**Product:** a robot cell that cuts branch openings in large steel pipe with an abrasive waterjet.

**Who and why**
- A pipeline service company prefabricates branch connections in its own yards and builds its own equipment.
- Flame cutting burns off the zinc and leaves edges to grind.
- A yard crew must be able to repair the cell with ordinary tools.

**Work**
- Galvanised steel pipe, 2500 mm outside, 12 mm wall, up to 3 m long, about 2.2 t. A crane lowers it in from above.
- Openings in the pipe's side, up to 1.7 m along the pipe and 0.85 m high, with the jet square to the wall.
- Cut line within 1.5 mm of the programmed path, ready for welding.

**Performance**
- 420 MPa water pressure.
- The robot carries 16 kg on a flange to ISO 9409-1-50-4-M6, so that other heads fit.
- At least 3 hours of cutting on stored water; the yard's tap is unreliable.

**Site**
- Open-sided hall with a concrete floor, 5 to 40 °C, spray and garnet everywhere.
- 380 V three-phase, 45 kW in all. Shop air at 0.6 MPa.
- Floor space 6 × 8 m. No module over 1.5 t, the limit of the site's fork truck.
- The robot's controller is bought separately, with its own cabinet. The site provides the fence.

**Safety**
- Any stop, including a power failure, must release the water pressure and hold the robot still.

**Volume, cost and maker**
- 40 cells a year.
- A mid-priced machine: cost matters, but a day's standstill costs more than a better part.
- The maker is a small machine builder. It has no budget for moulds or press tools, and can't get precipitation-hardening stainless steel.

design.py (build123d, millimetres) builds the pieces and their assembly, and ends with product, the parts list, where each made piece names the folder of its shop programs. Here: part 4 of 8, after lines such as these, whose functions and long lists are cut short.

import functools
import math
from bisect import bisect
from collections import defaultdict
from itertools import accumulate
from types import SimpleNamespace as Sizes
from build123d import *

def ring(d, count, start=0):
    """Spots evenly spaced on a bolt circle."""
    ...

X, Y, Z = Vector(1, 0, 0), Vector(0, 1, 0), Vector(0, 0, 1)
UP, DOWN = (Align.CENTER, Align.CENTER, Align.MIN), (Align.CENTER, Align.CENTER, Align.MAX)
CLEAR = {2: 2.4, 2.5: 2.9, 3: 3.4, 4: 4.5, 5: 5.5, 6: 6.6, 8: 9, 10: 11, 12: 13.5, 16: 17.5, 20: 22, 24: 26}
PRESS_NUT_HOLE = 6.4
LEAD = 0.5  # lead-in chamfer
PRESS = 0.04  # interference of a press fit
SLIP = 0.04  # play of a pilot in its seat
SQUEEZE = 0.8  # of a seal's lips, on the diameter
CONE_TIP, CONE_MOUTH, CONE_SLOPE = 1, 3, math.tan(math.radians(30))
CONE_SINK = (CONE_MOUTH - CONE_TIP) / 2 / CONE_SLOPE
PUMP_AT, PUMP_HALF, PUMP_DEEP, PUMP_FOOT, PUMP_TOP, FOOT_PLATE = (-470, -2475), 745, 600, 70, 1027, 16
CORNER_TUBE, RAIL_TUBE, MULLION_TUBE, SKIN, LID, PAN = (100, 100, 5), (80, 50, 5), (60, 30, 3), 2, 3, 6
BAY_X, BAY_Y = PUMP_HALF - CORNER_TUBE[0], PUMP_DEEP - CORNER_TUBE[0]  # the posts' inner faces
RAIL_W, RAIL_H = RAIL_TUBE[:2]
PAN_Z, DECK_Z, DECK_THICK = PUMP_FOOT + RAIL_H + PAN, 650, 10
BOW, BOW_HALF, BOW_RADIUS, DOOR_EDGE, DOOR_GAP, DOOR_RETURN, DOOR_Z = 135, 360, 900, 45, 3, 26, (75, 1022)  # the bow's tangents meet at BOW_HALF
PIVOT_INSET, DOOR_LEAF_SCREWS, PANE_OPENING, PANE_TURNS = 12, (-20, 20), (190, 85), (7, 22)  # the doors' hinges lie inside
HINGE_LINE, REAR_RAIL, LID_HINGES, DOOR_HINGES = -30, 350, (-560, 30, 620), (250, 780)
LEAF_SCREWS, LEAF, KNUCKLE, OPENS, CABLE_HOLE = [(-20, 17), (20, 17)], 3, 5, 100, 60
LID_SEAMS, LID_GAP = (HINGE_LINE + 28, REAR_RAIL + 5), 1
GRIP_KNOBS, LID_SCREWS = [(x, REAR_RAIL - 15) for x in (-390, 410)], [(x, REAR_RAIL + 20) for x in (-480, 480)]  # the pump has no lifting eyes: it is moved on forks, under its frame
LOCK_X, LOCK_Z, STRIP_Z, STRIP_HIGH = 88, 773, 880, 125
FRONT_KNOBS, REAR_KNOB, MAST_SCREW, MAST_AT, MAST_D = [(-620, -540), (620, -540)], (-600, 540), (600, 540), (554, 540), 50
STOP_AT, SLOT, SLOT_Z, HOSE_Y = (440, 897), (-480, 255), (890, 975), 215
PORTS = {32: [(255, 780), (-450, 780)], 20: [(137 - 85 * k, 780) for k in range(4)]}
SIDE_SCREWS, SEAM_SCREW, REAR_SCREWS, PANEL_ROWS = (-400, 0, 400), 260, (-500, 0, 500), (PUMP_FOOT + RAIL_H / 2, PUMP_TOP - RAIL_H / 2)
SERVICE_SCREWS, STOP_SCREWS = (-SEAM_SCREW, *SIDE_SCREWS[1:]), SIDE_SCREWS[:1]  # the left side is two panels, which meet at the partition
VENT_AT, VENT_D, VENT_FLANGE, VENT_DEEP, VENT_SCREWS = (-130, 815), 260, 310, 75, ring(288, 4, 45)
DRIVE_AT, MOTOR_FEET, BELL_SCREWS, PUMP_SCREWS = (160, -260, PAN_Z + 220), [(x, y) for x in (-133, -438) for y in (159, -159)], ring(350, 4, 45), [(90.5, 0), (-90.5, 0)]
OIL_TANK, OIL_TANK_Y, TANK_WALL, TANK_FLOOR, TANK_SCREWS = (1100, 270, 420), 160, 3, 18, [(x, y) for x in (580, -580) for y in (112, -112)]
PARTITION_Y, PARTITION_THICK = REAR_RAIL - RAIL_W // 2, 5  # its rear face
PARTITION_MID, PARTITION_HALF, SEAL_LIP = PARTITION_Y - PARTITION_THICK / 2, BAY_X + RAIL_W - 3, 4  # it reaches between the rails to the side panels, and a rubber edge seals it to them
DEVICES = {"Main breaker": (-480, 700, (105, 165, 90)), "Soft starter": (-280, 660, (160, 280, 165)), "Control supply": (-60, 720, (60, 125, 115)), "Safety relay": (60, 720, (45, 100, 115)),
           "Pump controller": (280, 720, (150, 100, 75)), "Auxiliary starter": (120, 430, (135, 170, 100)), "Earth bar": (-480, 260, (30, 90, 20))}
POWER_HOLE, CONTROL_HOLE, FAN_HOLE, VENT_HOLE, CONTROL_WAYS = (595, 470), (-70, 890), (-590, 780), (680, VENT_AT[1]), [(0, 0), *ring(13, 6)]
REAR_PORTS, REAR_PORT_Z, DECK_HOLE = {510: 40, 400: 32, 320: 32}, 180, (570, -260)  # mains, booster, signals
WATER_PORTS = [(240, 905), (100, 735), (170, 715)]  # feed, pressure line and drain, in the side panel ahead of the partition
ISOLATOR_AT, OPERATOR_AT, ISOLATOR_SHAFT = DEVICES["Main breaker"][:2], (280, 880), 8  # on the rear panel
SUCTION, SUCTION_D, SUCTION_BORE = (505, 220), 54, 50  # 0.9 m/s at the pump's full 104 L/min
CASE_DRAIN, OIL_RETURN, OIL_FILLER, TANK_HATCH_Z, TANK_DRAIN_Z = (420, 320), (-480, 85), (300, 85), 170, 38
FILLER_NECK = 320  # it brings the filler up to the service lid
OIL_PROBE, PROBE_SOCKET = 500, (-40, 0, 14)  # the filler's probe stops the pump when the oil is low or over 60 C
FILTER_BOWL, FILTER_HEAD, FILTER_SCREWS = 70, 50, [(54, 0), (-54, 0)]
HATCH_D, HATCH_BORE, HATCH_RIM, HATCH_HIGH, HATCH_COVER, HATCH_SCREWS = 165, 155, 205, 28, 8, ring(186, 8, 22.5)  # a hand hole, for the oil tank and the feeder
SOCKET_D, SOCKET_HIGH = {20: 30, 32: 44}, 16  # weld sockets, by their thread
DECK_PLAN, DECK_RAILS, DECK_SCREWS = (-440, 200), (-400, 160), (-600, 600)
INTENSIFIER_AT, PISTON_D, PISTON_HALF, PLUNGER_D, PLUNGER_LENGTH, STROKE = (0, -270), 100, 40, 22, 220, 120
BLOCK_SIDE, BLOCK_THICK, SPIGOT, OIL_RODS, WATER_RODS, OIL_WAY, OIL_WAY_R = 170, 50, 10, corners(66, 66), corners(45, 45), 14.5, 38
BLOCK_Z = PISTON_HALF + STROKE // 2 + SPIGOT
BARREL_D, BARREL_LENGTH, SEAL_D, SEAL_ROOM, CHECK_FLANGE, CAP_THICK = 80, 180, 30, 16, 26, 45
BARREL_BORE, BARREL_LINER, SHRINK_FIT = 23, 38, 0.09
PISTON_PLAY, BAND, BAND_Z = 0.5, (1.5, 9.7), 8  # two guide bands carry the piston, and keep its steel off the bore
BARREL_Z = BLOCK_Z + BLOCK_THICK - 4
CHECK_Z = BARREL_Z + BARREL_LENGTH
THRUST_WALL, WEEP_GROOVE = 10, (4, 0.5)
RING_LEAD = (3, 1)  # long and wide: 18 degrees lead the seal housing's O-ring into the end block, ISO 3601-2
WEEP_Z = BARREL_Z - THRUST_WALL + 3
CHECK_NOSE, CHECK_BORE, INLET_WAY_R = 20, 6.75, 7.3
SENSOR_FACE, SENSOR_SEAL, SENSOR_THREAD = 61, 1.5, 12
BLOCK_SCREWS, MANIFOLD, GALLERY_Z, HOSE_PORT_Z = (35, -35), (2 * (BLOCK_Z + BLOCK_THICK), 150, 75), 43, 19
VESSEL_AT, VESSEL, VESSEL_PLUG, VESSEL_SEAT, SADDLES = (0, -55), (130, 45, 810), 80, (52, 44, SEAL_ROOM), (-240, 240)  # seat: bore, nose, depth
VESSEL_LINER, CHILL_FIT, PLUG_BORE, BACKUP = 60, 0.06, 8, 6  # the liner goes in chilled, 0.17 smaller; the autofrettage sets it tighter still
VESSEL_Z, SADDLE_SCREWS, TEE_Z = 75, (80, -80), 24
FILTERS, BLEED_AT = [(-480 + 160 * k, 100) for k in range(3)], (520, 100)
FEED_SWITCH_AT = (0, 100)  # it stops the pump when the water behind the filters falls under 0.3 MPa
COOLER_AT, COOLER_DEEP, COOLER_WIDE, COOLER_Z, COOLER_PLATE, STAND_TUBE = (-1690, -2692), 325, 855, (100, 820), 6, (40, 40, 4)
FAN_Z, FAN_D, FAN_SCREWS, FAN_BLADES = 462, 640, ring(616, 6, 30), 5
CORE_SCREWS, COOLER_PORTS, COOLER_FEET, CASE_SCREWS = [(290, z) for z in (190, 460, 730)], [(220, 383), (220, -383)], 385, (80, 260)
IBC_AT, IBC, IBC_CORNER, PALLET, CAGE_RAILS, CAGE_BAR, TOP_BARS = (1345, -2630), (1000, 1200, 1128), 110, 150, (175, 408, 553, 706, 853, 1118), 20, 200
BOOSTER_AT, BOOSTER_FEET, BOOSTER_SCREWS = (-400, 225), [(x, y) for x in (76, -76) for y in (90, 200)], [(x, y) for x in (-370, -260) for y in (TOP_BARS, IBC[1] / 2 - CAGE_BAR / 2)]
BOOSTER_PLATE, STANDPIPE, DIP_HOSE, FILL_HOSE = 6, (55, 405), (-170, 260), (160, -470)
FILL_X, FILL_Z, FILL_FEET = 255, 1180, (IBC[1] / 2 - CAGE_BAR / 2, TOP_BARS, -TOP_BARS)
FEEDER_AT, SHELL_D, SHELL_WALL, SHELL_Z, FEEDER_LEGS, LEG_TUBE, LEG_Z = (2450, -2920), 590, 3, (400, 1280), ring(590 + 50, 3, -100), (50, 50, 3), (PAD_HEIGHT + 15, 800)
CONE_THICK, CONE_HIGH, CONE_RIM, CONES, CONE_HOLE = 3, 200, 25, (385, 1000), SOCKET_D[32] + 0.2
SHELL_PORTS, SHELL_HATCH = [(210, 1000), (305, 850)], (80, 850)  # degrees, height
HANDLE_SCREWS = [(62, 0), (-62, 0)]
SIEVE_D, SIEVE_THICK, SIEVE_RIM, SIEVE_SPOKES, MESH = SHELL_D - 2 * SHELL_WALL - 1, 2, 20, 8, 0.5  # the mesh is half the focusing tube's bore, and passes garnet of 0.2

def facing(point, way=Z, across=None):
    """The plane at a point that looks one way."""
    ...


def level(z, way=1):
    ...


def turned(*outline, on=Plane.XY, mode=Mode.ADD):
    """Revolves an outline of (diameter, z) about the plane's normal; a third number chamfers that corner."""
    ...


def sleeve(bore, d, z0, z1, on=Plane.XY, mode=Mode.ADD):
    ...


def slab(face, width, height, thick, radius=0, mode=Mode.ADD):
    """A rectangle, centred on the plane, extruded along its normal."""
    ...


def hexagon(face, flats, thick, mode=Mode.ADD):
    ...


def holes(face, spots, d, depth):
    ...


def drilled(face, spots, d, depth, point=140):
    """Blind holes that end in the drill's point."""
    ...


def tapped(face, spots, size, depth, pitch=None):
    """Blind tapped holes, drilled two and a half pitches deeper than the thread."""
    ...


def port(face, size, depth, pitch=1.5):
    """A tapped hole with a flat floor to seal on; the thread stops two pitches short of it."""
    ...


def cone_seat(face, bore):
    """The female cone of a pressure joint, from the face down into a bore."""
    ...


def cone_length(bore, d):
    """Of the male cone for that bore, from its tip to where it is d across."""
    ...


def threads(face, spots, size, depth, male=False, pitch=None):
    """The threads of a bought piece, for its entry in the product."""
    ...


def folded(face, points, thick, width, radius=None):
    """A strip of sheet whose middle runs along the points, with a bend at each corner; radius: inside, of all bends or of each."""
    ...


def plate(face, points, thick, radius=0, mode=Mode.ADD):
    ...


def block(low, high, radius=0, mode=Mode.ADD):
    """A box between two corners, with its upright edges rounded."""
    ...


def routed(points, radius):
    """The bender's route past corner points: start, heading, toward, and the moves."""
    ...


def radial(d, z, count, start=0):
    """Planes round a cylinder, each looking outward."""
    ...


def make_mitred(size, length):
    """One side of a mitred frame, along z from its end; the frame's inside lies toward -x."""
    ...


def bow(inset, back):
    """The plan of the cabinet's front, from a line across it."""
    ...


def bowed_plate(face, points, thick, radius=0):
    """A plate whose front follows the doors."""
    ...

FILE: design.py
def make_isolator():
    """Its shaft reaches through the rear panel into the breaker's rotary drive."""
    reach = BAY_Y + RAIL_W + SKIN - PARTITION_Y - DEVICES["Main breaker"][2][2] + 12
    with BuildPart() as handle:
        turned((0, -14), (22, -14, 1), (22, 0), (76, 0), (76, 18, 4), (0, 18))
        slab(level(18), 18, 90, 26, 6)
        slab(level(0, -1), ISOLATOR_SHAFT, ISOLATOR_SHAFT, reach)
        holes(facing((9, 32, 31), X), [(0, 0)], 8, 18)  # for a padlock
    return handle.part


def make_operator_panel():
    with BuildPart() as terminal:
        turned((0, -14), (22, -14, 1), (22, 0), (0, 0))
        slab(level(0), 164, 130, 18, 6)
        slab(facing((0, 16, 17)), 130, 74, 1, 2, Mode.SUBTRACT)
        with Locations([(x, -43, 18) for x in (-45, 0, 45)]):
            Cylinder(11, 3, align=UP)
    return terminal.part


def door_line(side):
    """The middle of a door's sheet, seen from above."""
    y = -PUMP_DEEP + SKIN / 2
    return [(side * x, v) for x, v in ((BAY_X - DOOR_GAP, y), (BAY_X - DOOR_EDGE, y), (BOW_HALF, y - BOW), (2, y - BOW), (2, y - BOW + DOOR_RETURN))]


BOW_ANGLE = math.degrees(math.atan2(BOW, BAY_X - DOOR_EDGE - BOW_HALF))
BOW_START = BOW_HALF - (BOW_RADIUS + SKIN / 2) * math.tan(math.radians(BOW_ANGLE / 2))


def on_bow(side, angle):
    """The plane that touches a door's outside, so many degrees round its bow."""
    outward = (-Y).rotate(Axis.Z, side * angle)
    return Plane(Vector(side * BOW_START, BOW_RADIUS + SKIN - PUMP_DEEP - BOW) + outward * (BOW_RADIUS + SKIN), Z.cross(outward), outward)


def make_door(side):
    with BuildPart() as door:
        folded(level(DOOR_Z[0]), door_line(side), SKIN, DOOR_Z[1] - DOOR_Z[0], [SKIN, BOW_RADIUS, SKIN])
        for angle in PANE_TURNS:
            slab(Plane(on_bow(side, angle).location * Pos(0, STRIP_Z + STRIP_HIGH / 2, -15)), *PANE_OPENING, 20, 10, Mode.SUBTRACT)
        holes(facing((side * LOCK_X, -PUMP_DEEP - BOW, LOCK_Z), -Y), [(0, 0)], 20.5, SKIN)
    return door.part


def make_window():
    """It lies on the left door, about the strip's middle height; turned over, it fits the right one."""
    wing, front = (on_bow(-1, angle).offset(1.5) for angle in (BOW_ANGLE, 0))
    a, c = wing.origin - wing.x_dir * 30, front.origin + X * (BOW_START - 4)
    with BuildPart() as window:
        folded(level(-STRIP_HIGH / 2), [a, a + wing.x_dir * (c.Y - a.Y) / wing.x_dir.Y, c], 3, STRIP_HIGH, BOW_RADIUS + SKIN)
    return window.part


def louvres(face, columns, rows):
    with BuildSketch(face) as slots:
        with GridLocations(140, 30, columns, rows):
            SlotOverall(110, 10)
    extrude(slots.sketch, SKIN, face.z_dir, mode=Mode.SUBTRACT)


def panel(x0, x1, screws):
    """A flat skin panel: x along the wall, y up from the floor."""
    block((x0, DOOR_Z[0], 0), (x1, DOOR_Z[1], SKIN), 4)
    holes(level(SKIN), [(x, y) for x in screws for y in PANEL_ROWS], CLEAR[5], SKIN)


def make_service_panel():
    with BuildPart() as sheet:
        panel(1.5 - PARTITION_MID, BAY_Y - 2, SERVICE_SCREWS)
        block((-SLOT[1], SLOT_Z[0], 0), (-SLOT[0], SLOT_Z[1], SKIN), 10, Mode.SUBTRACT)
        louvres(facing((70, 360, 0)), 5, 14)  # the air's inlet, behind the cooler
        for size, spots in PORTS.items():
            holes(level(SKIN), [(-y, z) for y, z in spots], size + 0.5, SKIN)
    return sheet.part


def make_stop_panel():
    with BuildPart() as sheet:
        panel(2 - BAY_Y, -1.5 - PARTITION_MID, STOP_SCREWS)
        holes(level(SKIN), [(-STOP_AT[0], STOP_AT[1])], 22.5, SKIN)
    return sheet.part


def make_side_window():
    with BuildPart() as window:
        block((-SLOT[1] - 12, SLOT_Z[0] - 12, 0), (-SLOT[0] + 12, SLOT_Z[1] + 12, 3), 4)
        holes(level(3), [(-HOSE_Y, sum(SLOT_Z) / 2), (-SLOT[0] - 40, sum(SLOT_Z) / 2)], 40, 3)
    return window.part


def make_side_panel():
    with BuildPart() as sheet:
        panel(2 - BAY_Y, BAY_Y - 2, SIDE_SCREWS)
        holes(level(SKIN), WATER_PORTS, 20.5, SKIN)
        holes(level(SKIN), [VENT_AT], VENT_D + 2, SKIN)
        holes(facing((*VENT_AT, SKIN)), VENT_SCREWS, PRESS_NUT_HOLE, SKIN)
    return sheet.part


def make_cabinet_fan():
    """Its tube with a finger guard at each end, and the motor's stator; it blows out along z."""
    bore, back = VENT_D - 6, -VENT_DEEP
    with BuildPart() as fan:
        turned((bore, back), (VENT_D, back), (VENT_D, 0), (VENT_FLANGE, 0), (VENT_FLANGE, 3), (bore, 3))
        turned((0, back), (90, back), (90, back + 15), (20, back + 15), (20, back + 45), (0, back + 45))
        sleeve(0, 90, 0, 3)
        for z in (back, 0):
            for d in range(106, bore - 12, 22):
                sleeve(d, d + 5, z, z + 3)
            slab(level(z), bore + 2, 4, 3)
            slab(level(z), 4, bore + 2, 3)
        holes(level(3), VENT_SCREWS, CLEAR[5], 3)
    return fan.part


def make_cabinet_impeller():
    back = 15.1 - VENT_DEEP
    with BuildPart() as impeller:
        turned((20.1, back), (92, back), (92, -12, 6), (0, -12), (0, back + 30), (20.1, back + 30))
        for k in range(FAN_BLADES):
            plate(Plane(Pos(0, 0, -VENT_DEEP / 2) * Rot(0, 0, 360 * k / FAN_BLADES) * Rot(28, 0, 0)), [(30, -20), (112, -48), (124, 0), (112, 48), (30, 20)], 2, 5)
    return impeller.part


def make_rear_panel():
    with BuildPart() as sheet:
        panel(2 - BAY_X, BAY_X - 2, REAR_SCREWS)
        louvres(facing((0, 420, 0)), 5, 4)  # the switchgear's own draught, in low and out high
        louvres(facing((-200, 910, 0)), 4, 3)
        for x, size in REAR_PORTS.items():
            holes(level(SKIN), [(-x, REAR_PORT_Z)], size + 0.5, SKIN)
        holes(level(SKIN), [ISOLATOR_AT, OPERATOR_AT], 22.5, SKIN)
    return sheet.part


def make_front_lid():
    y = HINGE_LINE - 1
    with BuildPart() as lid:
        bowed_plate(level(PUMP_TOP), [(-PUMP_HALF, y), (-PUMP_HALF, -PUMP_DEEP), *bow(0, y)[1:-1], (PUMP_HALF, -PUMP_DEEP), (PUMP_HALF, y)], LID, 6)
        holes(facing((0, HINGE_LINE, PUMP_TOP + LID)), [(x + a, -b) for x in LID_HINGES for a, b in LEAF_SCREWS], PRESS_NUT_HOLE, LID)
        holes(level(PUMP_TOP + LID), FRONT_KNOBS, PRESS_NUT_HOLE, LID)
    return lid.part


def lid_sheet(y0, y1, screws):
    block((-PUMP_HALF, y0, PUMP_TOP), (PUMP_HALF, y1, PUMP_TOP + LID), 6)
    holes(level(PUMP_TOP + LID), screws, CLEAR[5], LID)


def make_hinge_strip():
    with BuildPart() as strip:
        lid_sheet(HINGE_LINE + 1, LID_SEAMS[0], [(x + a, HINGE_LINE + b) for x in LID_HINGES for a, b in LEAF_SCREWS])
    return strip.part


def make_service_lid():
    with BuildPart() as lid:
        lid_sheet(LID_SEAMS[0] + LID_GAP, LID_SEAMS[1], GRIP_KNOBS)
    return lid.part


def make_rear_lid():
    with BuildPart() as lid:
        lid_sheet(LID_SEAMS[1] + LID_GAP, PUMP_DEEP, [REAR_KNOB, MAST_SCREW, *LID_SCREWS])
    return lid.part


def make_knob(stud):
    """With a stud of that length."""
    with BuildPart() as knob:
        turned((0, -stud), (5, -stud), (5, 0), (30, 0), (24, 18), (54, 26), (54, 42, 5), (0, 42))
    return knob.part


def make_grip_knob():
    with BuildPart() as knob:
        turned((0, -8), (5, -8), (5, 0), (34, 0), (40, 6), (40, 26), (22, 56, 3), (0, 56))
    return knob.part


def make_hinge_leaf(way):
    """Half of a torque hinge about x; the fixed leaf lies toward +y and carries the stop."""
    along = facing((0, 0, 0), X)
    with BuildPart() as leaf:
        block((-32, way * 16 - 10, -KNUCKLE), (32, way * 16 + 10, LEAF - KNUCKLE), 2)
        for a, b in ((-32, -12.2), (12.2, 32)) if way > 0 else ((-12, 12),):
            sleeve(0 if way > 0 else 5.1, 2 * KNUCKLE, a, b, along)
            block((a, way * 5 - 2, -KNUCKLE), (b, way * 5 + 2, LEAF - KNUCKLE))
        if way > 0:
            sleeve(0, 5, -13, 13, along)
            stop = [Vector(-r, LEAF - KNUCKLE).rotate(Axis.Z, -OPENS) for r in (8, 14)]
            plate(along.offset(-8), [*stop, (18, LEAF - KNUCKLE), (8, LEAF - KNUCKLE)], 16)
        holes(level(LEAF - KNUCKLE), [(a, way * b) for a, b in LEAF_SCREWS], CLEAR[5], LEAF)
    return leaf.part


POST_FACE = facing((0, PIVOT_INSET, CORNER_TUBE[1] / 2 - SKIN - KNUCKLE), -Y)  # from a door hinge's axis


def make_door_leaf():
    """The fixed half of a concealed hinge about x: the post lies toward +y, and the door toward -z."""
    along, face, far = facing((0, 0, 0), X), PIVOT_INSET, POST_FACE.origin.Z + 10
    with BuildPart() as leaf:
        plate(along.offset(-32), [(-4, 0), (-1, 0), (-1, 14), (face, 14), (face, far), (face - LEAF, far), (face - LEAF, 14 + LEAF), (-4, 14 + LEAF)], 64)
        sleeve(0, 2 * KNUCKLE - 1, -32, 32, along)
        sleeve(5, 2 * KNUCKLE + 1, -12.2, 12.2, along, Mode.SUBTRACT)
        holes(POST_FACE.offset(LEAF), [(a, 0) for a in DOOR_LEAF_SCREWS], CLEAR[5], LEAF)
    return leaf.part


def make_door_flap():
    """Its heel meets the fixed half when the door is open."""
    along = facing((0, 0, 0), X)
    heel = [Vector(u, w).rotate(Axis.Z, -OPENS) for u, w in ((-1, 0), (4, 0), (3, 9), (-1, 9))]
    with BuildPart() as flap:
        block((-32, -29, -KNUCKLE), (32, -7, LEAF - KNUCKLE), 2)
        block((-12, -8, -KNUCKLE), (12, -2, LEAF - KNUCKLE))
        sleeve(0, 2 * KNUCKLE - 0.4, -12, 12, along)
        plate(along.offset(-12), heel, 24)
        sleeve(0, 5.1, -12, 12, along, Mode.SUBTRACT)
    return flap.part


MULLION_BACK = DOOR_RETURN + SKIN / 2 + MULLION_TUBE[1]  # from the doors' face
LOCK_REACH = MULLION_BACK + 1.5


def make_lock_body():
    with BuildPart() as lock:
        turned((12.1, 2 - LOCK_REACH), (16, 2 - LOCK_REACH), (16, -14), (20, -14), (20, 0), (60, 0), (60, 3), (50, 7), (12.1, 7))
    return lock.part


def make_lock_cam():
    with BuildPart() as cam:
        turned((0, -LOCK_REACH), (12, -LOCK_REACH), (12, 7.05), (22, 7.05), (22, 11, 1), (0, 11))
        slab(level(-LOCK_REACH - 2.5), 8, 8, 2.5)
        holes(level(-LOCK_REACH - 2.5, -1), [(0, 0)], 5, 12)
    return cam.part


def make_lock_tongue():
    with BuildPart() as tongue:
        block((-10, -10, -LOCK_REACH - 3), (LOCK_X - 14, 10, -LOCK_REACH), 4)
        slab(level(-LOCK_REACH - 3), 8.05, 8.05, 3, mode=Mode.SUBTRACT)
        sleeve(12.2, 16, -LOCK_REACH, 1.95 - LOCK_REACH)
    return tongue.part


def make_stop_housing():
    with BuildPart() as housing:
        turned((0, -14), (22, -14, 1), (22, 0), (100, 0), (100, 3), (40, 3), (40, 16), (0, 16))
    return housing.part


def make_stop_button():
    with BuildPart() as button:
        turned((0, 16), (34, 16), (34, 26), (80, 26), (80, 36), (64, 44), (30, 49), (0, 50))
    return button.part


def make_port(size):
    bore = {20: 12, 32: 20, 40: 28}[size]
    with BuildPart() as port:
        turned((bore, -14), (size, -14, 1), (size, 0), (1.9 * size, 0), (1.9 * size, 0.5 * size, 2), (1.3 * size, 0.5 * size), (1.3 * size, size, 2), (bore, size))
    return port.part


def make_multiple_gland():
    with BuildPart() as gland:
        add(make_port(32))
        sleeve(0, 20, 16, 32)
        holes(level(32), CONTROL_WAYS, 5.2, 16)
    return gland.part


# Oil supply; each unit lies along z from the motor's flange, +y up

def make_pump_motor():
    with BuildPart() as motor:
        turned((55.2, 5), (300, 5), (300, 0), (400, 0), (400, -20), (250, -20), (300, -70), (344, -70), (344, -520), (392, -520), (392, -640, 40), (0, -640), (0, -500), (201, -500), (201, -90), (55.2, -90))
        with BuildSketch(level(-500)):
            with PolarLocations(182, 25, -30, 250):
                Rectangle(28, 6)
        extrude(amount=410)
        for x in (159, -159):
            block((x - 36, -200, -480), (x + 36, -175, -90))
            block((x * 0.72 - 12, -200, -480), (x * 0.72 + 12, -120, -90))
        block((-100, 160, -330), (100, 240, -130), 12)
        holes(facing((0, -175, 0), Y, Z), MOTOR_FEET, CLEAR[16], 25)
        holes(level(0), BELL_SCREWS, 16, 20)
    return motor.part


def make_pump_rotor():
    with BuildPart() as rotor:
        turned((0, -499.9), (200, -499.9), (200, -90.1), (55, -90.1), (55, 110, 1), (0, 110))
    return rotor.part


def make_bell_housing():
    with BuildPart() as bell:
        turned((300.1, 0), (400, 0), (400, 22), (304, 22), (230, 184), (230, 204), (127.1, 204), (127.1, 180), (210, 180), (284, 22), (284, 6), (300.1, 6))
        holes(level(22), BELL_SCREWS, CLEAR[16], 22)
        holes(level(204), PUMP_SCREWS, 16, 24)
    return bell.part


def make_jaw_coupling():
    with BuildPart() as coupling:
        turned((55 - PRESS, 45), (98, 45, 2), (98, 100), (120, 100), (120, 140), (80, 140), (80, 176, 2), (32.1, 176), (32.1, 130), (0, 130), (0, 112), (55 - PRESS, 112))
        block((14.1, -8, 130), (17, 8, 176))
    return coupling.part


def make_oil_pump():
    with BuildPart() as pump:
        turned((32.2, 192), (127, 192, 1), (127, 204), (140, 204), (140, 290), (190, 305), (190, 420, 12), (0, 420), (0, 380), (110.2, 380), (110.2, 290), (32.2, 290))
        with BuildSketch(level(204)):
            SlotCenterToCenter(181, 40)
            Circle(16.1, mode=Mode.SUBTRACT)
        extrude(amount=20)
        block((-35, 80, 300), (35, 140, 400), 6)
        turned((0, 70), (80, 70), (80, 110), (SUCTION_D, 110), (SUCTION_D, 140), (SUCTION_BORE, 140), (SUCTION_BORE, 96), (0, 96), on=facing((0, 0, SUCTION[0] - DRIVE_AT[0]), X))
        sleeve(0, 28, 65, 95, facing((0, 0, CASE_DRAIN[0] - DRIVE_AT[0]), Y))
        holes(level(224), PUMP_SCREWS, CLEAR[16], 20)
    return pump.part


def make_oil_pump_shaft():
    with BuildPart() as shaft:
        turned((0, 140), (32, 140, 1), (32, 290.1), (110, 290.1), (110, 379.9), (0, 379.9))
        block((14, -12, 140), (17, 12, 180), mode=Mode.SUBTRACT)
    return shaft.part


def make_tank_trough():
    (length, width, high), t = OIL_TANK, TANK_WALL
    with BuildPart() as trough:
        folded(facing(X * -length / 2, X), [(t / 2 - width / 2, high - t), (t / 2 - width / 2, TANK_FLOOR + t / 2), (width / 2 - t, TANK_FLOOR + t / 2)], t, length)
        holes(facing(Y * -width / 2, -Y), [SUCTION], SUCTION_D + 0.2, t)
        holes(facing(Y * -width / 2, -Y), [CASE_DRAIN], SOCKET_D[32] + 0.2, t)
    return trough.part


def make_tank_end():
    (length, width, high), t = OIL_TANK, TANK_WALL
    with BuildPart() as end:
        folded(facing(Y * width / 2, -Y), [(length / 2 + t / 2, high), (length / 2 + t / 2, t / 2), (length / 2 + 50, t / 2)], t, width)
        holes(level(t), TANK_SCREWS[:2], CLEAR[6], t)
        for z, d in ((TANK_HATCH_Z, HATCH_D), (TANK_DRAIN_Z, SOCKET_D[20])):
            holes(facing((length / 2 + t, 0, z), X), [(0, 0)], d + 0.2, t)
    return end.part


def make_tank_top():
    (length, width, high), t = OIL_TANK, TANK_WALL
    with BuildPart() as top:
        folded(facing(X * -length / 2, X), [(-width / 2, high - t / 2), (width / 2 - t / 2, high - t / 2), (width / 2 - t / 2, TANK_FLOOR)], t, length)
        holes(level(high), [OIL_FILLER], SOCKET_D[32] + 0.2, t)
        holes(level(high), [OIL_RETURN], FILTER_BOWL + 1, t)
        holes(facing((*OIL_RETURN, high)), FILTER_SCREWS, PRESS_NUT_HOLE, t)
    return top.part


def make_baffle():
    """Between return and suction; its cut corners let the tank drain."""
    half = OIL_TANK[1] / 2 - TANK_WALL
    with BuildPart() as baffle:
        plate(level(0), [(25 - half, 0), (half - 25, 0), (half, 25), (half, 240), (-half, 240), (-half, 25)], TANK_WALL)
    return baffle.part


def suction_route():
    z = SUCTION[1]
    return routed([(0, -OIL_TANK[1] / 2 - 50, z), (0, 20, z), (0, 20, TANK_FLOOR + 45)], 110)


def make_return_filter():
    """Its bowl hangs in the tank, and its drop pipe ends far under the oil."""
    with BuildPart() as unit:
        turned((32, -330), (38, -330), (38, -210), (FILTER_BOWL, -200), (FILTER_BOWL, 0), (78, 0), (78, 34, 4), (32, 34), (32, FILTER_HEAD), (19, FILTER_HEAD), (19, 20), (60, 20), (60, -195), (32, -205))
        with BuildSketch():
            RectangleRounded(130, 86, 30)
            Circle(FILTER_BOWL / 2, mode=Mode.SUBTRACT)
        extrude(amount=6)
        holes(level(6), FILTER_SCREWS, CLEAR[5], 6)
    return unit.part


def make_hatch_neck():
    with BuildPart() as neck:
        turned((HATCH_BORE, -18), (HATCH_D, -18), (HATCH_D, HATCH_HIGH - 12), (HATCH_RIM, HATCH_HIGH - 12), (HATCH_RIM, HATCH_HIGH, 1), (HATCH_BORE, HATCH_HIGH))
        holes(level(HATCH_HIGH), HATCH_SCREWS, 8, 12)
    return neck.part


def make_hatch_cap():
    top = HATCH_HIGH + HATCH_COVER
    with BuildPart() as cap:
        turned((0, HATCH_HIGH), (HATCH_RIM, HATCH_HIGH), (HATCH_RIM, top, 1), (0, top))
        holes(level(top), HATCH_SCREWS, CLEAR[8], HATCH_COVER)
    return cap.part


def make_breather():
    """Its probe hangs through the neck into the oil, with a float switch and a thermostat."""
    x, _, z = PROBE_SOCKET
    with BuildPart() as cap:
        turned((24, -14), (32, -14, 1), (32, 0), (44, 0), (44, 28), (70, 28), (70, 54, 6), (0, 54), (0, 48), (24, 48))
        holes(facing((35, 0, 38), X), [(0, 0)], 6, 70)
        sleeve(0, 14, x, 7, facing(Z * z, X))
        sleeve(0, 10, -OIL_PROBE, z)
        sleeve(0, 20, 20 - OIL_PROBE, 50 - OIL_PROBE)
    return cap.part


def make_filler_neck():
    """It screws into the tank's socket, on sealant, once the tank is in the frame."""
    top = FILLER_NECK
    with BuildPart() as neck:
        turned((24, -14), (32, -14, 1), (32, -3), (29.6, -3), (29.6, 0), (44, 0), (44, top, LEAD), (32, top), (32, top - 17), (30.38, top - 17), (30.38, top - 22), (24, top - 22))
    return neck.part


def make_deck():
    with BuildPart() as deck:
        block((5 - BAY_X, DECK_PLAN[0], 0), (BAY_X - 5, DECK_PLAN[1], DECK_THICK), 10)
        top = level(DECK_THICK)
        holes(top, [(x, y) for x in DECK_SCREWS for y in DECK_RAILS], CLEAR[5], DECK_THICK)
        holes(top, block_feet(), CLEAR[12], DECK_THICK)
        holes(top, [(x, VESSEL_AT[1] + y) for x in SADDLES for y in SADDLE_SCREWS], 10, DECK_THICK)
        holes(top, [(x + a, y) for x, y in (*FILTERS, FEED_SWITCH_AT, BLEED_AT) for a in (64, -64)], 6, DECK_THICK)
        holes(top, [DECK_HOLE], CABLE_HOLE, DECK_THICK)
    return deck.part


def block_feet():
    return [(s * (BLOCK_Z + BLOCK_THICK / 2), INTENSIFIER_AT[1] + y) for s in (1, -1) for y in BLOCK_SCREWS]


# Intensifier: along z, +y up

SENSOR_Z = BLOCK_Z - SPIGOT - 15


def make_oil_cylinder():
    with BuildPart() as cylinder:
        turned((PISTON_D, -BLOCK_Z, 1), (125, -BLOCK_Z), (125, BLOCK_Z), (PISTON_D, BLOCK_Z, 1))
        for d, depth in ((22, SENSOR_SEAL), (12, 14)):  # a spot face for each sensor's seal
            holes(facing((SENSOR_FACE + SENSOR_SEAL, 0, 0), X, Z), [(SENSOR_Z, 0), (-SENSOR_Z, 0)], d, depth)
    return cylinder.part


def make_bonded_seal():
    with BuildPart() as seal:
        sleeve(12.2, 19, 0, SENSOR_SEAL)
    return seal.part


def make_piston():
    d, z, (thick, wide) = PISTON_D - PISTON_PLAY, PISTON_HALF, BAND
    half = [(PISTON_D - 11.1, 4), (d, 4), (d, BAND_Z), (PISTON_D - 2 * thick, BAND_Z), (PISTON_D - 2 * thick, BAND_Z + wide), (d, BAND_Z + wide), (d, z, 1), (0, z)]
    with BuildPart() as piston:
        turned(*half, *((p[0], -p[1], *p[2:]) for p in half[::-1]))
        for way in (1, -1):
            port(level(way * z, way), 24, 28)
    return piston.part


def make_guide_band():
    """It is split, and opens over the piston."""
    thick, wide = BAND
    with BuildPart() as band:
        sleeve(PISTON_D - 2 * thick, PISTON_D - 2 * SLIP, BAND_Z + 0.1, BAND_Z + wide - 0.1)
        slab(facing((0, PISTON_D / 2, BAND_Z)), 2, 4 * thick, wide, mode=Mode.SUBTRACT)
    return band.part


def make_plunger():
    with BuildPart() as plunger:
        turned((0, PISTON_HALF - 28), (21.5, PISTON_HALF - 28), (21.5, PISTON_HALF - 17), (24, PISTON_HALF - 17), (24, PISTON_HALF), (PLUNGER_D, PISTON_HALF), (PLUNGER_D, PISTON_HALF - 20 + PLUNGER_LENGTH, 1), (0, PISTON_HALF - 20 + PLUNGER_LENGTH))
    return plunger.part


def make_end_block():
    z0, z1, d, mid = BLOCK_Z, BLOCK_Z + BLOCK_THICK, PISTON_D - SLIP, BLOCK_Z + BLOCK_THICK / 2
    with BuildPart() as end:
        slab(level(z0), BLOCK_SIDE, BLOCK_SIDE, BLOCK_THICK)
        turned((0, z0), (d, z0), (d, z0 - 3), (d - 4.6, z0 - 3), (d - 4.6, z0 - 7), (d, z0 - 7), (d, z0 - SPIGOT, LEAD), (0, z0 - SPIGOT))
        turned((0, z0 - SPIGOT), (25, z0 - SPIGOT), (25, z0 + 14), (50, z0 + 14), (50, BARREL_Z - RING_LEAD[0]), (50 + 2 * RING_LEAD[1], BARREL_Z), (BARREL_D + 0.1, BARREL_Z), (BARREL_D + 0.1, z1), (0, z1), mode=Mode.SUBTRACT)
        holes(level(z1), OIL_RODS, CLEAR[16], BLOCK_THICK)
        tapped(level(z1), WATER_RODS, 20, 32)
        drilled(level(z0 - SPIGOT, -1), [(0, -OIL_WAY_R)], OIL_WAY, SPIGOT + BLOCK_THICK / 2 + 9, 118)
        drilled(facing((0, BLOCK_SIDE / 2, mid), Y), [(0, 0)], OIL_WAY, BLOCK_SIDE / 2 - OIL_WAY_R, 118)
        holes(facing((BLOCK_SIDE / 2, 0, WEEP_Z), X), [(0, 0)], 6, BLOCK_SIDE / 2)  # what passes either seal weeps out here
        for way, size in ((Y, 10), (-Y, 12)):
            tapped(facing(way * BLOCK_SIDE / 2 + Z * mid, way), [(x, 0) for x in BLOCK_SCREWS], size, 20)
    return end.part


def make_seal_housing():
    z0, z1, d, bore = BLOCK_Z + 14, BARREL_Z - THRUST_WALL, 50 - SLIP, PLUNGER_D + 0.3
    groove = lambda z: [(d, z - 2), (d - 4.6, z - 2), (d - 4.6, z + 2), (d, z + 2)]
    with BuildPart() as housing:
        turned((SEAL_D, z0, LEAD), (d, z0, LEAD), *groove(z0 + 7), *groove(WEEP_Z), (d, BARREL_Z, LEAD), (bore, BARREL_Z), (bore, z1), (SEAL_D, z1))
        holes(facing((d / 2, 0, WEEP_Z), X), [(0, 0)], 2, d / 2)
    return housing.part


def make_guide_sleeve():
    z0, z1 = BLOCK_Z + 24, BARREL_Z - THRUST_WALL
    with BuildPart() as guide:
        turned((PLUNGER_D + 0.1, z0, LEAD), (SEAL_D + 0.06, z0), (SEAL_D + 0.06, z1, LEAD), (PLUNGER_D + 0.1, z1))
    return guide.part


def make_ring_seal(length, bore=SEAL_D, rod=PLUNGER_D):
    with BuildPart() as seal:
        turned((rod - SQUEEZE, 0), (bore - 3, 0), (bore + SQUEEZE, 2), (bore, length), (rod, length))
    return seal.part


def make_backup_ring(bore=SEAL_D, rod=PLUNGER_D + 0.1):
    with BuildPart() as backup:
        turned((rod, 0), (bore - SLIP, 0), (bore - SLIP, BACKUP, 0.3), (rod, BACKUP))
    return backup.part


def weep_grooves():
    for face in (level(BARREL_Z), level(CHECK_Z, -1)):
        slab(face, BARREL_D + 2, *WEEP_GROOVE, mode=Mode.SUBTRACT)


def make_water_cylinder():
    with BuildPart() as barrel:
        turned((BARREL_LINER, BARREL_Z, 1), (BARREL_D, BARREL_Z, 1), (BARREL_D, CHECK_Z, 1), (BARREL_LINER, CHECK_Z, 1))
        weep_grooves()
    return barrel.part


def make_cylinder_liner():
    z0, z1, d = BARREL_Z, CHECK_Z, BARREL_LINER + SHRINK_FIT
    with BuildPart() as liner:
        turned((SEAL_D, z0, LEAD), (d, z0, LEAD), (d, z1, LEAD), (SEAL_D, z1, LEAD), (SEAL_D, z1 - SEAL_ROOM, 1.5), (BARREL_BORE, z1 - SEAL_ROOM), (BARREL_BORE, z0 + SEAL_ROOM), (SEAL_D, z0 + SEAL_ROOM, 1.5))
        weep_grooves()
    return liner.part


CHECK_END = CHECK_Z + CHECK_FLANGE + CAP_THICK + 6


def make_check_body():
    """The inlet's way ends under the poppet on the nose: it holds only the feed's 5 bar, and nothing crosses the pressure bore."""
    z0, z1 = CHECK_Z, CHECK_Z + CHECK_FLANGE
    nose = level(z0 - CHECK_NOSE, -1)
    with BuildPart() as check:
        turned((CHECK_BORE, z0 - CHECK_NOSE), (PLUNGER_D, z0 - CHECK_NOSE, 1), (PLUNGER_D, z0), (BARREL_D, z0, 1), (BARREL_D, z1, 1), (40, z1), (40, CHECK_END, 1), (CHECK_BORE, CHECK_END))
        holes(nose, [(0, 0)], 8, 10)
        port(level(CHECK_END), 20, 30)
        cone_seat(level(CHECK_END - 30), CHECK_BORE)
        port(face := facing((BARREL_D / 2, 0, (z0 + z1) / 2), X), 14, 22)
        drilled(face, [(0, 0)], 5, BARREL_D / 2 - INLET_WAY_R)
        drilled(nose, [(INLET_WAY_R, 0)], 3, CHECK_NOSE + CHECK_FLANGE / 2)
    return check.part


def make_inlet_check():
    with BuildPart() as valve:
        turned((4, -8), (8, -8, 0.6), (8, 0), (20, 0), (20, 4, LEAD), (4, 4))
        hexagon(level(4), 12, 5)
        holes(level(9), [(0, 0)], 4, 5)
    return valve.part


def make_end_cap():
    z = CHECK_Z + CHECK_FLANGE
    with BuildPart() as cap:
        turned((40.2, z, 1), (170, z, 2), (170, z + CAP_THICK, 2), (40.2, z + CAP_THICK))
        holes(level(z + CAP_THICK), WATER_RODS, CLEAR[20], CAP_THICK)
    return cap.part


def make_stud(size, length):
    with BuildPart() as stud:
        turned((0, 0), (size, 0, 1), (size, length, 1), (0, length))
    return stud.part


def make_cartridge_valve(size, deep, flats, high, bore, nose=0, seat=0):
    """What screws into a port: a check valve, a plug, an adapter or a sensor. With a nose it seals on the port's floor, or in the cone of a seat of that bore, and its hexagon stands off."""
    tip = -deep - nose - CONE_SINK * bool(seat)
    with BuildPart() as valve:
        turned((0, -deep), (size, -deep, 0.8), (size, 1), (0, 1))
        hexagon(level(high, -1), flats, high - bool(nose))
        if seat:
            turned((0, tip), (seat + CONE_TIP, tip), (size - 5, tip + cone_length(seat, size - 5)), (size - 5, -deep), (0, -deep))
        elif nose:
            sleeve(0, size - 5, tip, -deep)
        if bore:
            holes(level(high), [(0, 0)], bore, high - tip)
    return valve.part


def make_line_tee():
    """An adapter with a second port, toward +x."""
    side = facing((0, 0, TEE_Z), X)
    with BuildPart() as tee:
        add(make_cartridge_valve(20, 23, 27, 2 * TEE_Z + 6, 4, 7, PLUG_BORE))
        slab(level(6), 38, 32, 2 * TEE_Z - 12)
        hexagon(side.offset(19), 22, 12)
        holes(level(2 * TEE_Z + 6), [(0, 0)], 4, 2 * TEE_Z)
        holes(side.offset(31), [(0, 0)], 3.2, 31)
    return tee.part


def valve_face(*spots):
    """Spots of ISO 4401-07-07, with ports A and B on the manifold's middle line."""
    return [(x - 50.8, 55.6 - y) for x, y in spots]


PORT_P, PORT_T, PORT_A, PORT_B = valve_face((50, 14.3), (18.3, 14.3), (34.1, 55.6), (65.9, 55.6))  # the valve is piloted and drained inside: X and Y stay blind
VALVE_BOLTS = {10: valve_face((0, 0), (101.6, 0), (101.6, 69.9), (0, 69.9)), 6: valve_face((34.1, -1.6), (50, 71.5))}
VALVE_PINS = valve_face((76.6, 0), (18.3, 69.9))
HOSE_PORTS = [facing((x, way.Y * MANIFOLD[1] / 2, HOSE_PORT_Z), way) for (x, _), way in ((PORT_P, Y), (PORT_T, -Y))]
MANIFOLD_SCREWS = [(s * (BLOCK_Z + BLOCK_THICK / 2), y) for s in (1, -1) for y in BLOCK_SCREWS]


def make_manifold():
    length, _, high = MANIFOLD
    with BuildPart() as manifold:
        slab(level(0), *MANIFOLD)
        drilled(level(high), [PORT_A, PORT_B], 17.5, high - GALLERY_Z + 2)
        drilled(level(high), [PORT_P, PORT_T], 17.5, high - HOSE_PORT_Z)
        for way, (x, _) in ((X, PORT_B), (-X, PORT_A)):
            drilled(under := facing(way * (BLOCK_Z + BLOCK_THICK / 2), -Z), [(0, 0)], 13, GALLERY_Z + 8)
            holes(under, [(0, 0)], 24, 2.3)
            drilled(face := facing(way * length / 2 + Z * GALLERY_Z, way), [(0, 0)], OIL_WAY, length / 2 - abs(x) - 2, 118)
            holes(face, [(0, 0)], 16, 14)
        for face in HOSE_PORTS:
            drilled(face, [(0, 0)], 19, abs(face.origin.Y - PORT_P[1]) + 12)
            port(face, 27, 22, 2)
        holes(level(high), MANIFOLD_SCREWS, CLEAR[10], high)
        for size, spots in VALVE_BOLTS.items():
            tapped(level(high), spots, size, size + 7)
        drilled(level(high), VALVE_PINS, 4, 8)
    return manifold.part


def make_reversing_valve():
    middle = Y * PORT_P[1] / 2
    with BuildPart() as valve:
        slab(facing(middle), 150, 92, 45, 4)
        slab(facing(middle + Z * 45), 66, 92, 10, 3)
        slab(facing(middle + Z * 55), 66, 46, 24, 3)
        sleeve(0, 34, -88, 88, facing(middle + Z * 63, X))
        for size, spots in VALVE_BOLTS.items():
            holes(level(55), spots, CLEAR[size], 55)
        with Locations(VALVE_PINS):
            Cylinder(1.5, 4, align=DOWN)
    return valve.part


VESSEL_FLOOR = VESSEL[2] / 2 - VESSEL_PLUG


def make_vessel():
    d, _, length = VESSEL
    half = [(VESSEL_LINER, VESSEL_FLOOR), (61.84, VESSEL_FLOOR), (61.84, VESSEL_FLOOR + 6), (64, VESSEL_FLOOR + 6), (64, length / 2), (d, length / 2, 2)]
    with BuildPart() as vessel:
        turned(*half, *((p[0], -p[1], *p[2:]) for p in half[::-1]))
        holes(facing((0, -d / 2, 0), -Y), [(0, VESSEL_FLOOR + 3), (0, -VESSEL_FLOOR - 3)], 4, d / 2)  # weep holes, between the liner's ends and the threads
    return vessel.part


def make_vessel_liner():
    seat, _, deep = VESSEL_SEAT
    half = [(VESSEL[1], VESSEL_FLOOR - deep), (seat, VESSEL_FLOOR - deep), (seat, VESSEL_FLOOR, LEAD), (VESSEL_LINER + CHILL_FIT, VESSEL_FLOOR, LEAD)]
    with BuildPart() as liner:
        turned(*half, *((p[0], -p[1], *p[2:]) for p in half[::-1]))
    return liner.part

def make_vessel_plug():
    """Its shoulder seats on the liner, and its head stands off. The water lifts it by 0.05; the backup ring follows, and keeps the seal 6 away from that gap."""
    _, nose, deep = VESSEL_SEAT
    with BuildPart() as plug:
        turned((PLUG_BORE, -VESSEL_PLUG - deep - 2), (nose, -VESSEL_PLUG - deep - 2, 1), (nose, -VESSEL_PLUG), (58, -VESSEL_PLUG), (58, 8 - VESSEL_PLUG), (64, 8 - VESSEL_PLUG, 1), (64, -4), (60, -4), (60, 2), (84, 2), (84, 20, 2), (PLUG_BORE, 20))
        port(level(20), 20, 30)
        cone_seat(level(20 - 30), PLUG_BORE)
        drilled(level(20), ring(62, 2), 8, 10)  # for the pin spanner
    return plug.part


def make_saddle():
    with BuildPart() as saddle:
        slab(level(0), 50, 2 * SADDLE_SCREWS[0] + 30, 2 * VESSEL_Z, 4)
        sleeve(0, VESSEL[0], -25, 25, facing((0, 0, VESSEL_Z), X), Mode.SUBTRACT)
        holes(level(2 * VESSEL_Z), [(0, y) for y in SADDLE_SCREWS], CLEAR[10], 2 * VESSEL_Z)
    return saddle.part


def make_standing(d, high):
    """A filter or valve on its foot."""
    with BuildPart() as unit:
        slab(level(0), 146, 30, 6, 4)
        turned((0, 0), (0.85 * d, 0), (0.92 * d, 0.8 * high), (d, 0.8 * high), (d, high, 5), (0, high))
        holes(level(6), [(64, 0), (-64, 0)], CLEAR[6], 6)
    return unit.part


# Oil cooler

STAND_DEEP = COOLER_DEEP + STAND_TUBE[0]


def make_stand_side():
    with BuildPart() as tube:
        add(make_mitred(STAND_TUBE, COOLER_WIDE))
        holes(facing((0, 0, COOLER_WIDE / 2), Y, Z).offset(STAND_TUBE[1] / 2), [(COOLER_FEET, 0), (-COOLER_FEET, 0)], CLEAR[10], STAND_TUBE[2])
    return tube.part


def make_foot_pad(side, size):
    """A square pad, as thick as its thread is wide."""
    with BuildPart() as pad:
        slab(level(-size), side, side, size, 6)
        holes(level(0), [(0, 0)], size, size)
    return pad.part


def make_stand_end():
    with BuildPart() as tube:
        add(make_mitred(STAND_TUBE, STAND_DEEP))
        holes(facing((0, STAND_TUBE[1] / 2, 0), Y, Z), [(x, 0) for x in CASE_SCREWS], CLEAR[5], STAND_TUBE[1])
    return tube.part


def make_cooler_case():
    y, (low, high) = (COOLER_WIDE - SKIN) / 2, COOLER_Z
    with BuildPart() as case:
        folded(level(low + COOLER_PLATE), [(COOLER_DEEP, -y), (SKIN / 2, -y), (SKIN / 2, y), (COOLER_DEEP, y)], SKIN, high - low - 2 * COOLER_PLATE)
        holes(front := facing((0, 0, FAN_Z), -X), [(0, 0)], FAN_D - 56, SKIN)
        holes(front, FAN_SCREWS, PRESS_NUT_HOLE, SKIN)
        holes(facing(Y * -COOLER_WIDE / 2, -Y), CORE_SCREWS, CLEAR[6], COOLER_WIDE)
    return case.part


def make_cooler_plate(spots, d):
    with BuildPart() as end:
        block((0, -COOLER_WIDE / 2, 0), (COOLER_DEEP, COOLER_WIDE / 2, COOLER_PLATE), 2 * SKIN)
        holes(level(COOLER_PLATE), spots, d, COOLER_PLATE)
    return end.part


CASE_BOLTS = [(x, s * (COOLER_WIDE - STAND_TUBE[0]) / 2) for x in CASE_SCREWS for s in (1, -1)]
CORE_TOP, CORE_HALF = COOLER_Z[1] - 10, COOLER_WIDE / 2 - SKIN
CORE_THREADS = threads(level(CORE_TOP), COOLER_PORTS, 27, 20, pitch=2) + [t for s in (1, -1) for t in threads(Plane(Y * s * CORE_HALF, X, Y * s), [(x, -z * s) for x, z in CORE_SCREWS], 6, 16)]


def make_cooler_core():
    low = COOLER_Z[0] + 10
    with BuildPart() as core:
        block((170, -CORE_HALF, low), (305, CORE_HALF, CORE_TOP))
        with BuildSketch(facing((170, 0, (low + CORE_TOP) / 2), X)) as air:
            with GridLocations(0, 22, 1, 30):
                Rectangle(COOLER_WIDE - 160, 8)
        extrude(air.sketch, 135, mode=Mode.SUBTRACT)
        holes(level(CORE_TOP), COOLER_PORTS, 27, 20)
        for way in (Y, -Y):
            holes(Plane(way * CORE_HALF, X, way), [(x, -z * way.Y) for x, z in CORE_SCREWS], 6, 16)
    return core.part


def make_fan_guard():
    """With the wall ring and the motor's stator; it looks out along z."""
    r, dome = FAN_D / 2 - 28, lambda r: 100 - 45 * (r / 290) ** 2
    with BuildPart() as guard:
        turned((2 * r, 0), (FAN_D, 0), (FAN_D, 3), (2 * r + 6, 3), (2 * r + 6, dome(r) + 4), (2 * r, dome(r) + 4))
        turned((0, -20), (20, -20), (20, 42), (130, 42), (130, 104, 8), (0, 104))
        for k in range(76, int(r) - 4, 14):
            sleeve(2 * k, 2 * k + 10, dome(k) - 2, dome(k) + 3)
        for x, y in ring(2, 8, 22.5):
            plate(Plane((0, 0, 0), (x, y, 0), (y, -x, 0)).offset(-3), [(60, dome(60) - 8), (170, dome(170) - 8), (r + 1, dome(r) - 8), (r + 1, dome(r)), (170, dome(170) + 1), (60, dome(60))], 6)
        holes(level(3), FAN_SCREWS, CLEAR[5], 3)
    return guard.part


def make_impeller():
    with BuildPart() as impeller:
        turned((0, -40), (150, -40, 8), (150, 41.9), (20.1, 41.9), (20.1, -20.1), (0, -20.1))
        for k in range(FAN_BLADES):
            plate(Plane(Rot(0, 0, 360 * k / FAN_BLADES) * Rot(18, 0, 0)), [(50, -40), (255, -115), (284, 0), (255, 115), (50, 40)], 3, 12)
    return impeller.part


# Water container

def ibc_plan(z, inset, width=0):
    with BuildSketch(level(z)) as plan:
        RectangleRounded(IBC[0] - 2 * inset, IBC[1] - 2 * inset, IBC_CORNER - inset)
        if width:
            RectangleRounded(IBC[0] - 2 * (inset + width), IBC[1] - 2 * (inset + width), IBC_CORNER - inset - width, mode=Mode.SUBTRACT)
    return plan.sketch


def make_pallet():
    with BuildPart() as pallet:
        extrude(ibc_plan(0, 0, 70), PALLET)
        extrude(ibc_plan(PALLET - 4, 0), 4)
        for way, length in ((X, IBC[1]), (Y, IBC[0])):
            for s in (1, -1):
                slab(facing(way * -700 + Z.cross(way) * s * (length / 4 - 50) + Z * 72, way), length / 2 - 240, 96, 1400, 16, Mode.SUBTRACT)
    return pallet.part


OUTLET = facing((0, 70 - IBC[1] / 2, PALLET + 80), -Y)


def make_bottle():
    top = IBC[2] - CAGE_BAR - 2
    with BuildPart() as bottle:
        extrude(ibc_plan(PALLET, CAGE_BAR + 2), top - PALLET)
        fillet(bottle.edges().group_by(Axis.Z)[-1] + bottle.edges().group_by(Axis.Z)[0], 40)
        with BuildPart(mode=Mode.SUBTRACT) as room:
            extrude(ibc_plan(PALLET + 3, CAGE_BAR + 5), top - PALLET - 6)
            fillet(room.edges().group_by(Axis.Z)[-1] + room.edges().group_by(Axis.Z)[0], 37)
        turned((0, -3), (136, -3), (156, 47), (0, 47), on=OUTLET)
        turned((0, 0), (130, 0), (150, 50), (0, 50), on=OUTLET, mode=Mode.SUBTRACT)
        holes(OUTLET, [(0, 0)], 50, 3)
        sleeve(0, 160, top - 3, top + 30)
        holes(level(top + 30), [(0, 0)], 150, 40)
        holes(level(top), [DIP_HOSE, FILL_HOSE], 24, 3)
    return bottle.part


def make_cage():
    x, y = (IBC[0] - CAGE_BAR) / 2, (IBC[1] - CAGE_BAR) / 2
    uprights = [(s * x, 246 * k) for s in (1, -1) for k in range(-2, 3)] + [(u, s * y) for s in (1, -1) for u in (-390, -170, 170, 390)]
    with BuildPart() as cage:
        for z in CAGE_RAILS:
            extrude(ibc_plan(z - CAGE_BAR / 2, 0, CAGE_BAR), CAGE_BAR)
        with Locations([(*spot, PALLET) for spot in uprights]):
            Cylinder(8, CAGE_RAILS[-1] - PALLET, align=UP)
        for v in (TOP_BARS, -TOP_BARS):
            block((-x, v - 12, IBC[2] - CAGE_BAR), (x, v + 12, IBC[2]))
        holes(level(IBC[2]), CAGE_SCREWS, 6, 14)
    return cage.part


FILL_SCREWS = [(FILL_X + 40, y) for y in FILL_FEET]
CAGE_SCREWS = BOOSTER_SCREWS + FILL_SCREWS


def make_ibc_cap():
    top = IBC[2] - CAGE_BAR - 2
    with BuildPart() as cap:
        turned((160, top + 4), (200, top + 4), (200, top + 40, 6), (0, top + 40), (0, top + 30), (160, top + 30))
    return cap.part


def make_ibc_valve():
    with BuildPart() as valve:
        turned((50, 0), (80, 0), (80, 50), (66, 50), (66, 72), (50, 72), on=OUTLET)
    return valve.part


def make_ibc_handle():
    with BuildPart() as handle:
        slab(facing(OUTLET.origin + (-10, -60, 33)), 90, 20, 14, 6)
    return handle.part


def make_booster_plate():
    with BuildPart() as base:
        block((-490, TOP_BARS - 20, 0), (-240, IBC[1] / 2, BOOSTER_PLATE), 10)
        holes(level(BOOSTER_PLATE), BOOSTER_SCREWS, CLEAR[6], BOOSTER_PLATE)
        holes(facing((*BOOSTER_AT, BOOSTER_PLATE)), BOOSTER_FEET, 6, BOOSTER_PLATE)
    return base.part


def make_booster():
    axis = facing((0, 0, 90), Y)
    with BuildPart() as booster:
        turned((0, -50), (150, -50, 12), (150, 30), (100, 40), (100, 60), (136, 60), (136, 220), (144, 220), (144, 260, 16), (0, 260), on=axis)
        block((-86, 75, 0), (86, 215, 6), 6)
        block((-35, 75, 0), (35, 215, 40))
        block((-40, 90, 150), (40, 180, 185), 8)
        sleeve(8.2, 20, 178, 198, facing((0, 0, 168), Y))  # the cable's gland
        sleeve(0, 40, 150, 190)
        sleeve(0, 40, 60, 100, facing((0, 0, 90), X))
        holes(level(190), [(0, 0)], 25, 25)
        holes(level(6), BOOSTER_FEET, CLEAR[6], 6)
    return booster.part


def standpipe_route():
    return routed([(0, 0, 165), (0, 0, 275), (*STANDPIPE, 275), (*STANDPIPE, -30)], 60)


def pipe_foot(y):
    block((-14, y - 12, IBC[2] - FILL_Z), (14, y + 12, -10))
    block((-14, y - 12, IBC[2] - FILL_Z), (52, y + 12, IBC[2] - FILL_Z + 6))
    holes(level(IBC[2] - FILL_Z + 6), [(40, y)], CLEAR[6], 6)


def make_fill_pipe():
    along = facing((0, 0, 0), Y)
    with BuildPart() as pipe:
        for y in FILL_FEET[:2]:
            pipe_foot(y)
        sleeve(0, 32, 80, 620, along)
        sleeve(0, 26, 80, 620, along, Mode.SUBTRACT)
    return pipe.part


def make_fill_valve():
    with BuildPart() as valve:
        turned((32, 100), (46, 100, 3), (46, 20, 3), (32, 20), (32, 40), (26, 40), (26, 80), (32, 80), on=facing((0, 0, 0), Y))
        sleeve(0, 20, 18, 56, facing((0, 60, 0)))
        slab(facing((0, 60, 56)), 24, 80, 24, 8)
    return valve.part


def make_inlet_filter():
    with BuildPart() as housing:
        pipe_foot(FILL_FEET[2])
        turned((0, 40), (32, 40), (32, 10), (56, 0), (56, -490, 8), (0, -490), on=facing((0, 0, 0), Y))
        sleeve(0, 26, -490, 40, facing((0, 0, 0), Y), Mode.SUBTRACT)
    return housing.part


# Garnet feeder

HATCH_SPREAD = math.tan(math.asin((HATCH_D + 0.2) / (SHELL_D - 2 * SHELL_WALL)))  # the hand hole is cut in the flat, so its sides point at the axis


def make_shell():
    with BuildPart() as shell:
        sleeve(SHELL_D - 2 * SHELL_WALL, SHELL_D, 0, SHELL_Z[1] - SHELL_Z[0])
        for angle, z in SHELL_PORTS:
            holes(radial(SHELL_D, z - SHELL_Z[0], 1, angle)[0], [(0, 0)], SOCKET_D[20] + 0.2, 10)
        for d in (SHELL_D - 60, SHELL_D + 10):
            with BuildSketch(*radial(d, SHELL_HATCH[1] - SHELL_Z[0], 1, SHELL_HATCH[0])):
                Ellipse(HATCH_D / 2 + 0.1, HATCH_SPREAD * d / 2)
        loft(ruled=True, mode=Mode.SUBTRACT)
    return shell.part


def spun_line(points, thick):
    """The inside of a spun piece, as (radius, z), with its corners rounded."""
    with BuildLine() as inside:
        FilletPolyline(*points, radius=5 * thick)
    return inside.wire()


def spun(points, thick):
    with BuildSketch(Plane.XZ) as wall:
        with BuildLine():
            add(spun_line(points, thick))
            offset(amount=thick, side=Side.RIGHT)
        make_face()
    revolve(wall.sketch, Axis.Z)


CONE_LINE = [(CONE_HOLE / 2, 0), (40, 0), (SHELL_D / 2 - SHELL_WALL - CONE_THICK, CONE_HIGH), (SHELL_D / 2 - SHELL_WALL - CONE_THICK, CONE_HIGH + CONE_RIM)]
LID_LINE = [(3, 0), (SHELL_D / 2 + 6, 0), (SHELL_D / 2 + 6, 24)]


def make_cone():
    with BuildPart() as cone:
        spun(CONE_LINE, CONE_THICK)
    return cone.part


def make_feeder_lid():
    with BuildPart() as lid:
        spun(LID_LINE, 1.2)
        holes(level(0), HANDLE_SCREWS, CLEAR[6], 2)
    return lid.part


def make_sieve():
    with BuildPart() as sieve:
        Cylinder(SIEVE_D / 2, SIEVE_THICK, align=UP)
        with BuildSketch() as windows:
            Circle(SIEVE_D / 2 - SIEVE_RIM)
            Circle(2 * SIEVE_RIM, mode=Mode.SUBTRACT)
            with PolarLocations(SIEVE_D / 4, SIEVE_SPOKES):
                Rectangle(SIEVE_D / 2, SIEVE_RIM / 2, mode=Mode.SUBTRACT)
            fillet(windows.vertices(), 5)
        extrude(windows.sketch, SIEVE_THICK, mode=Mode.SUBTRACT)
    return sieve.part


def make_mesh():
    with BuildPart() as mesh:
        sleeve(0, SIEVE_D - 3, SIEVE_THICK, SIEVE_THICK + MESH)
    return mesh.part


def make_lid_handle():
    with BuildPart() as handle:
        plate(facing((0, 13, 0), -Y), [(-76, 0), (-48, 0), (-44, 30), (44, 30), (48, 0), (76, 0), (66, 48), (-66, 48)], 26, 3)
        holes(level(0, -1), HANDLE_SCREWS, 6, 14)
    return handle.part
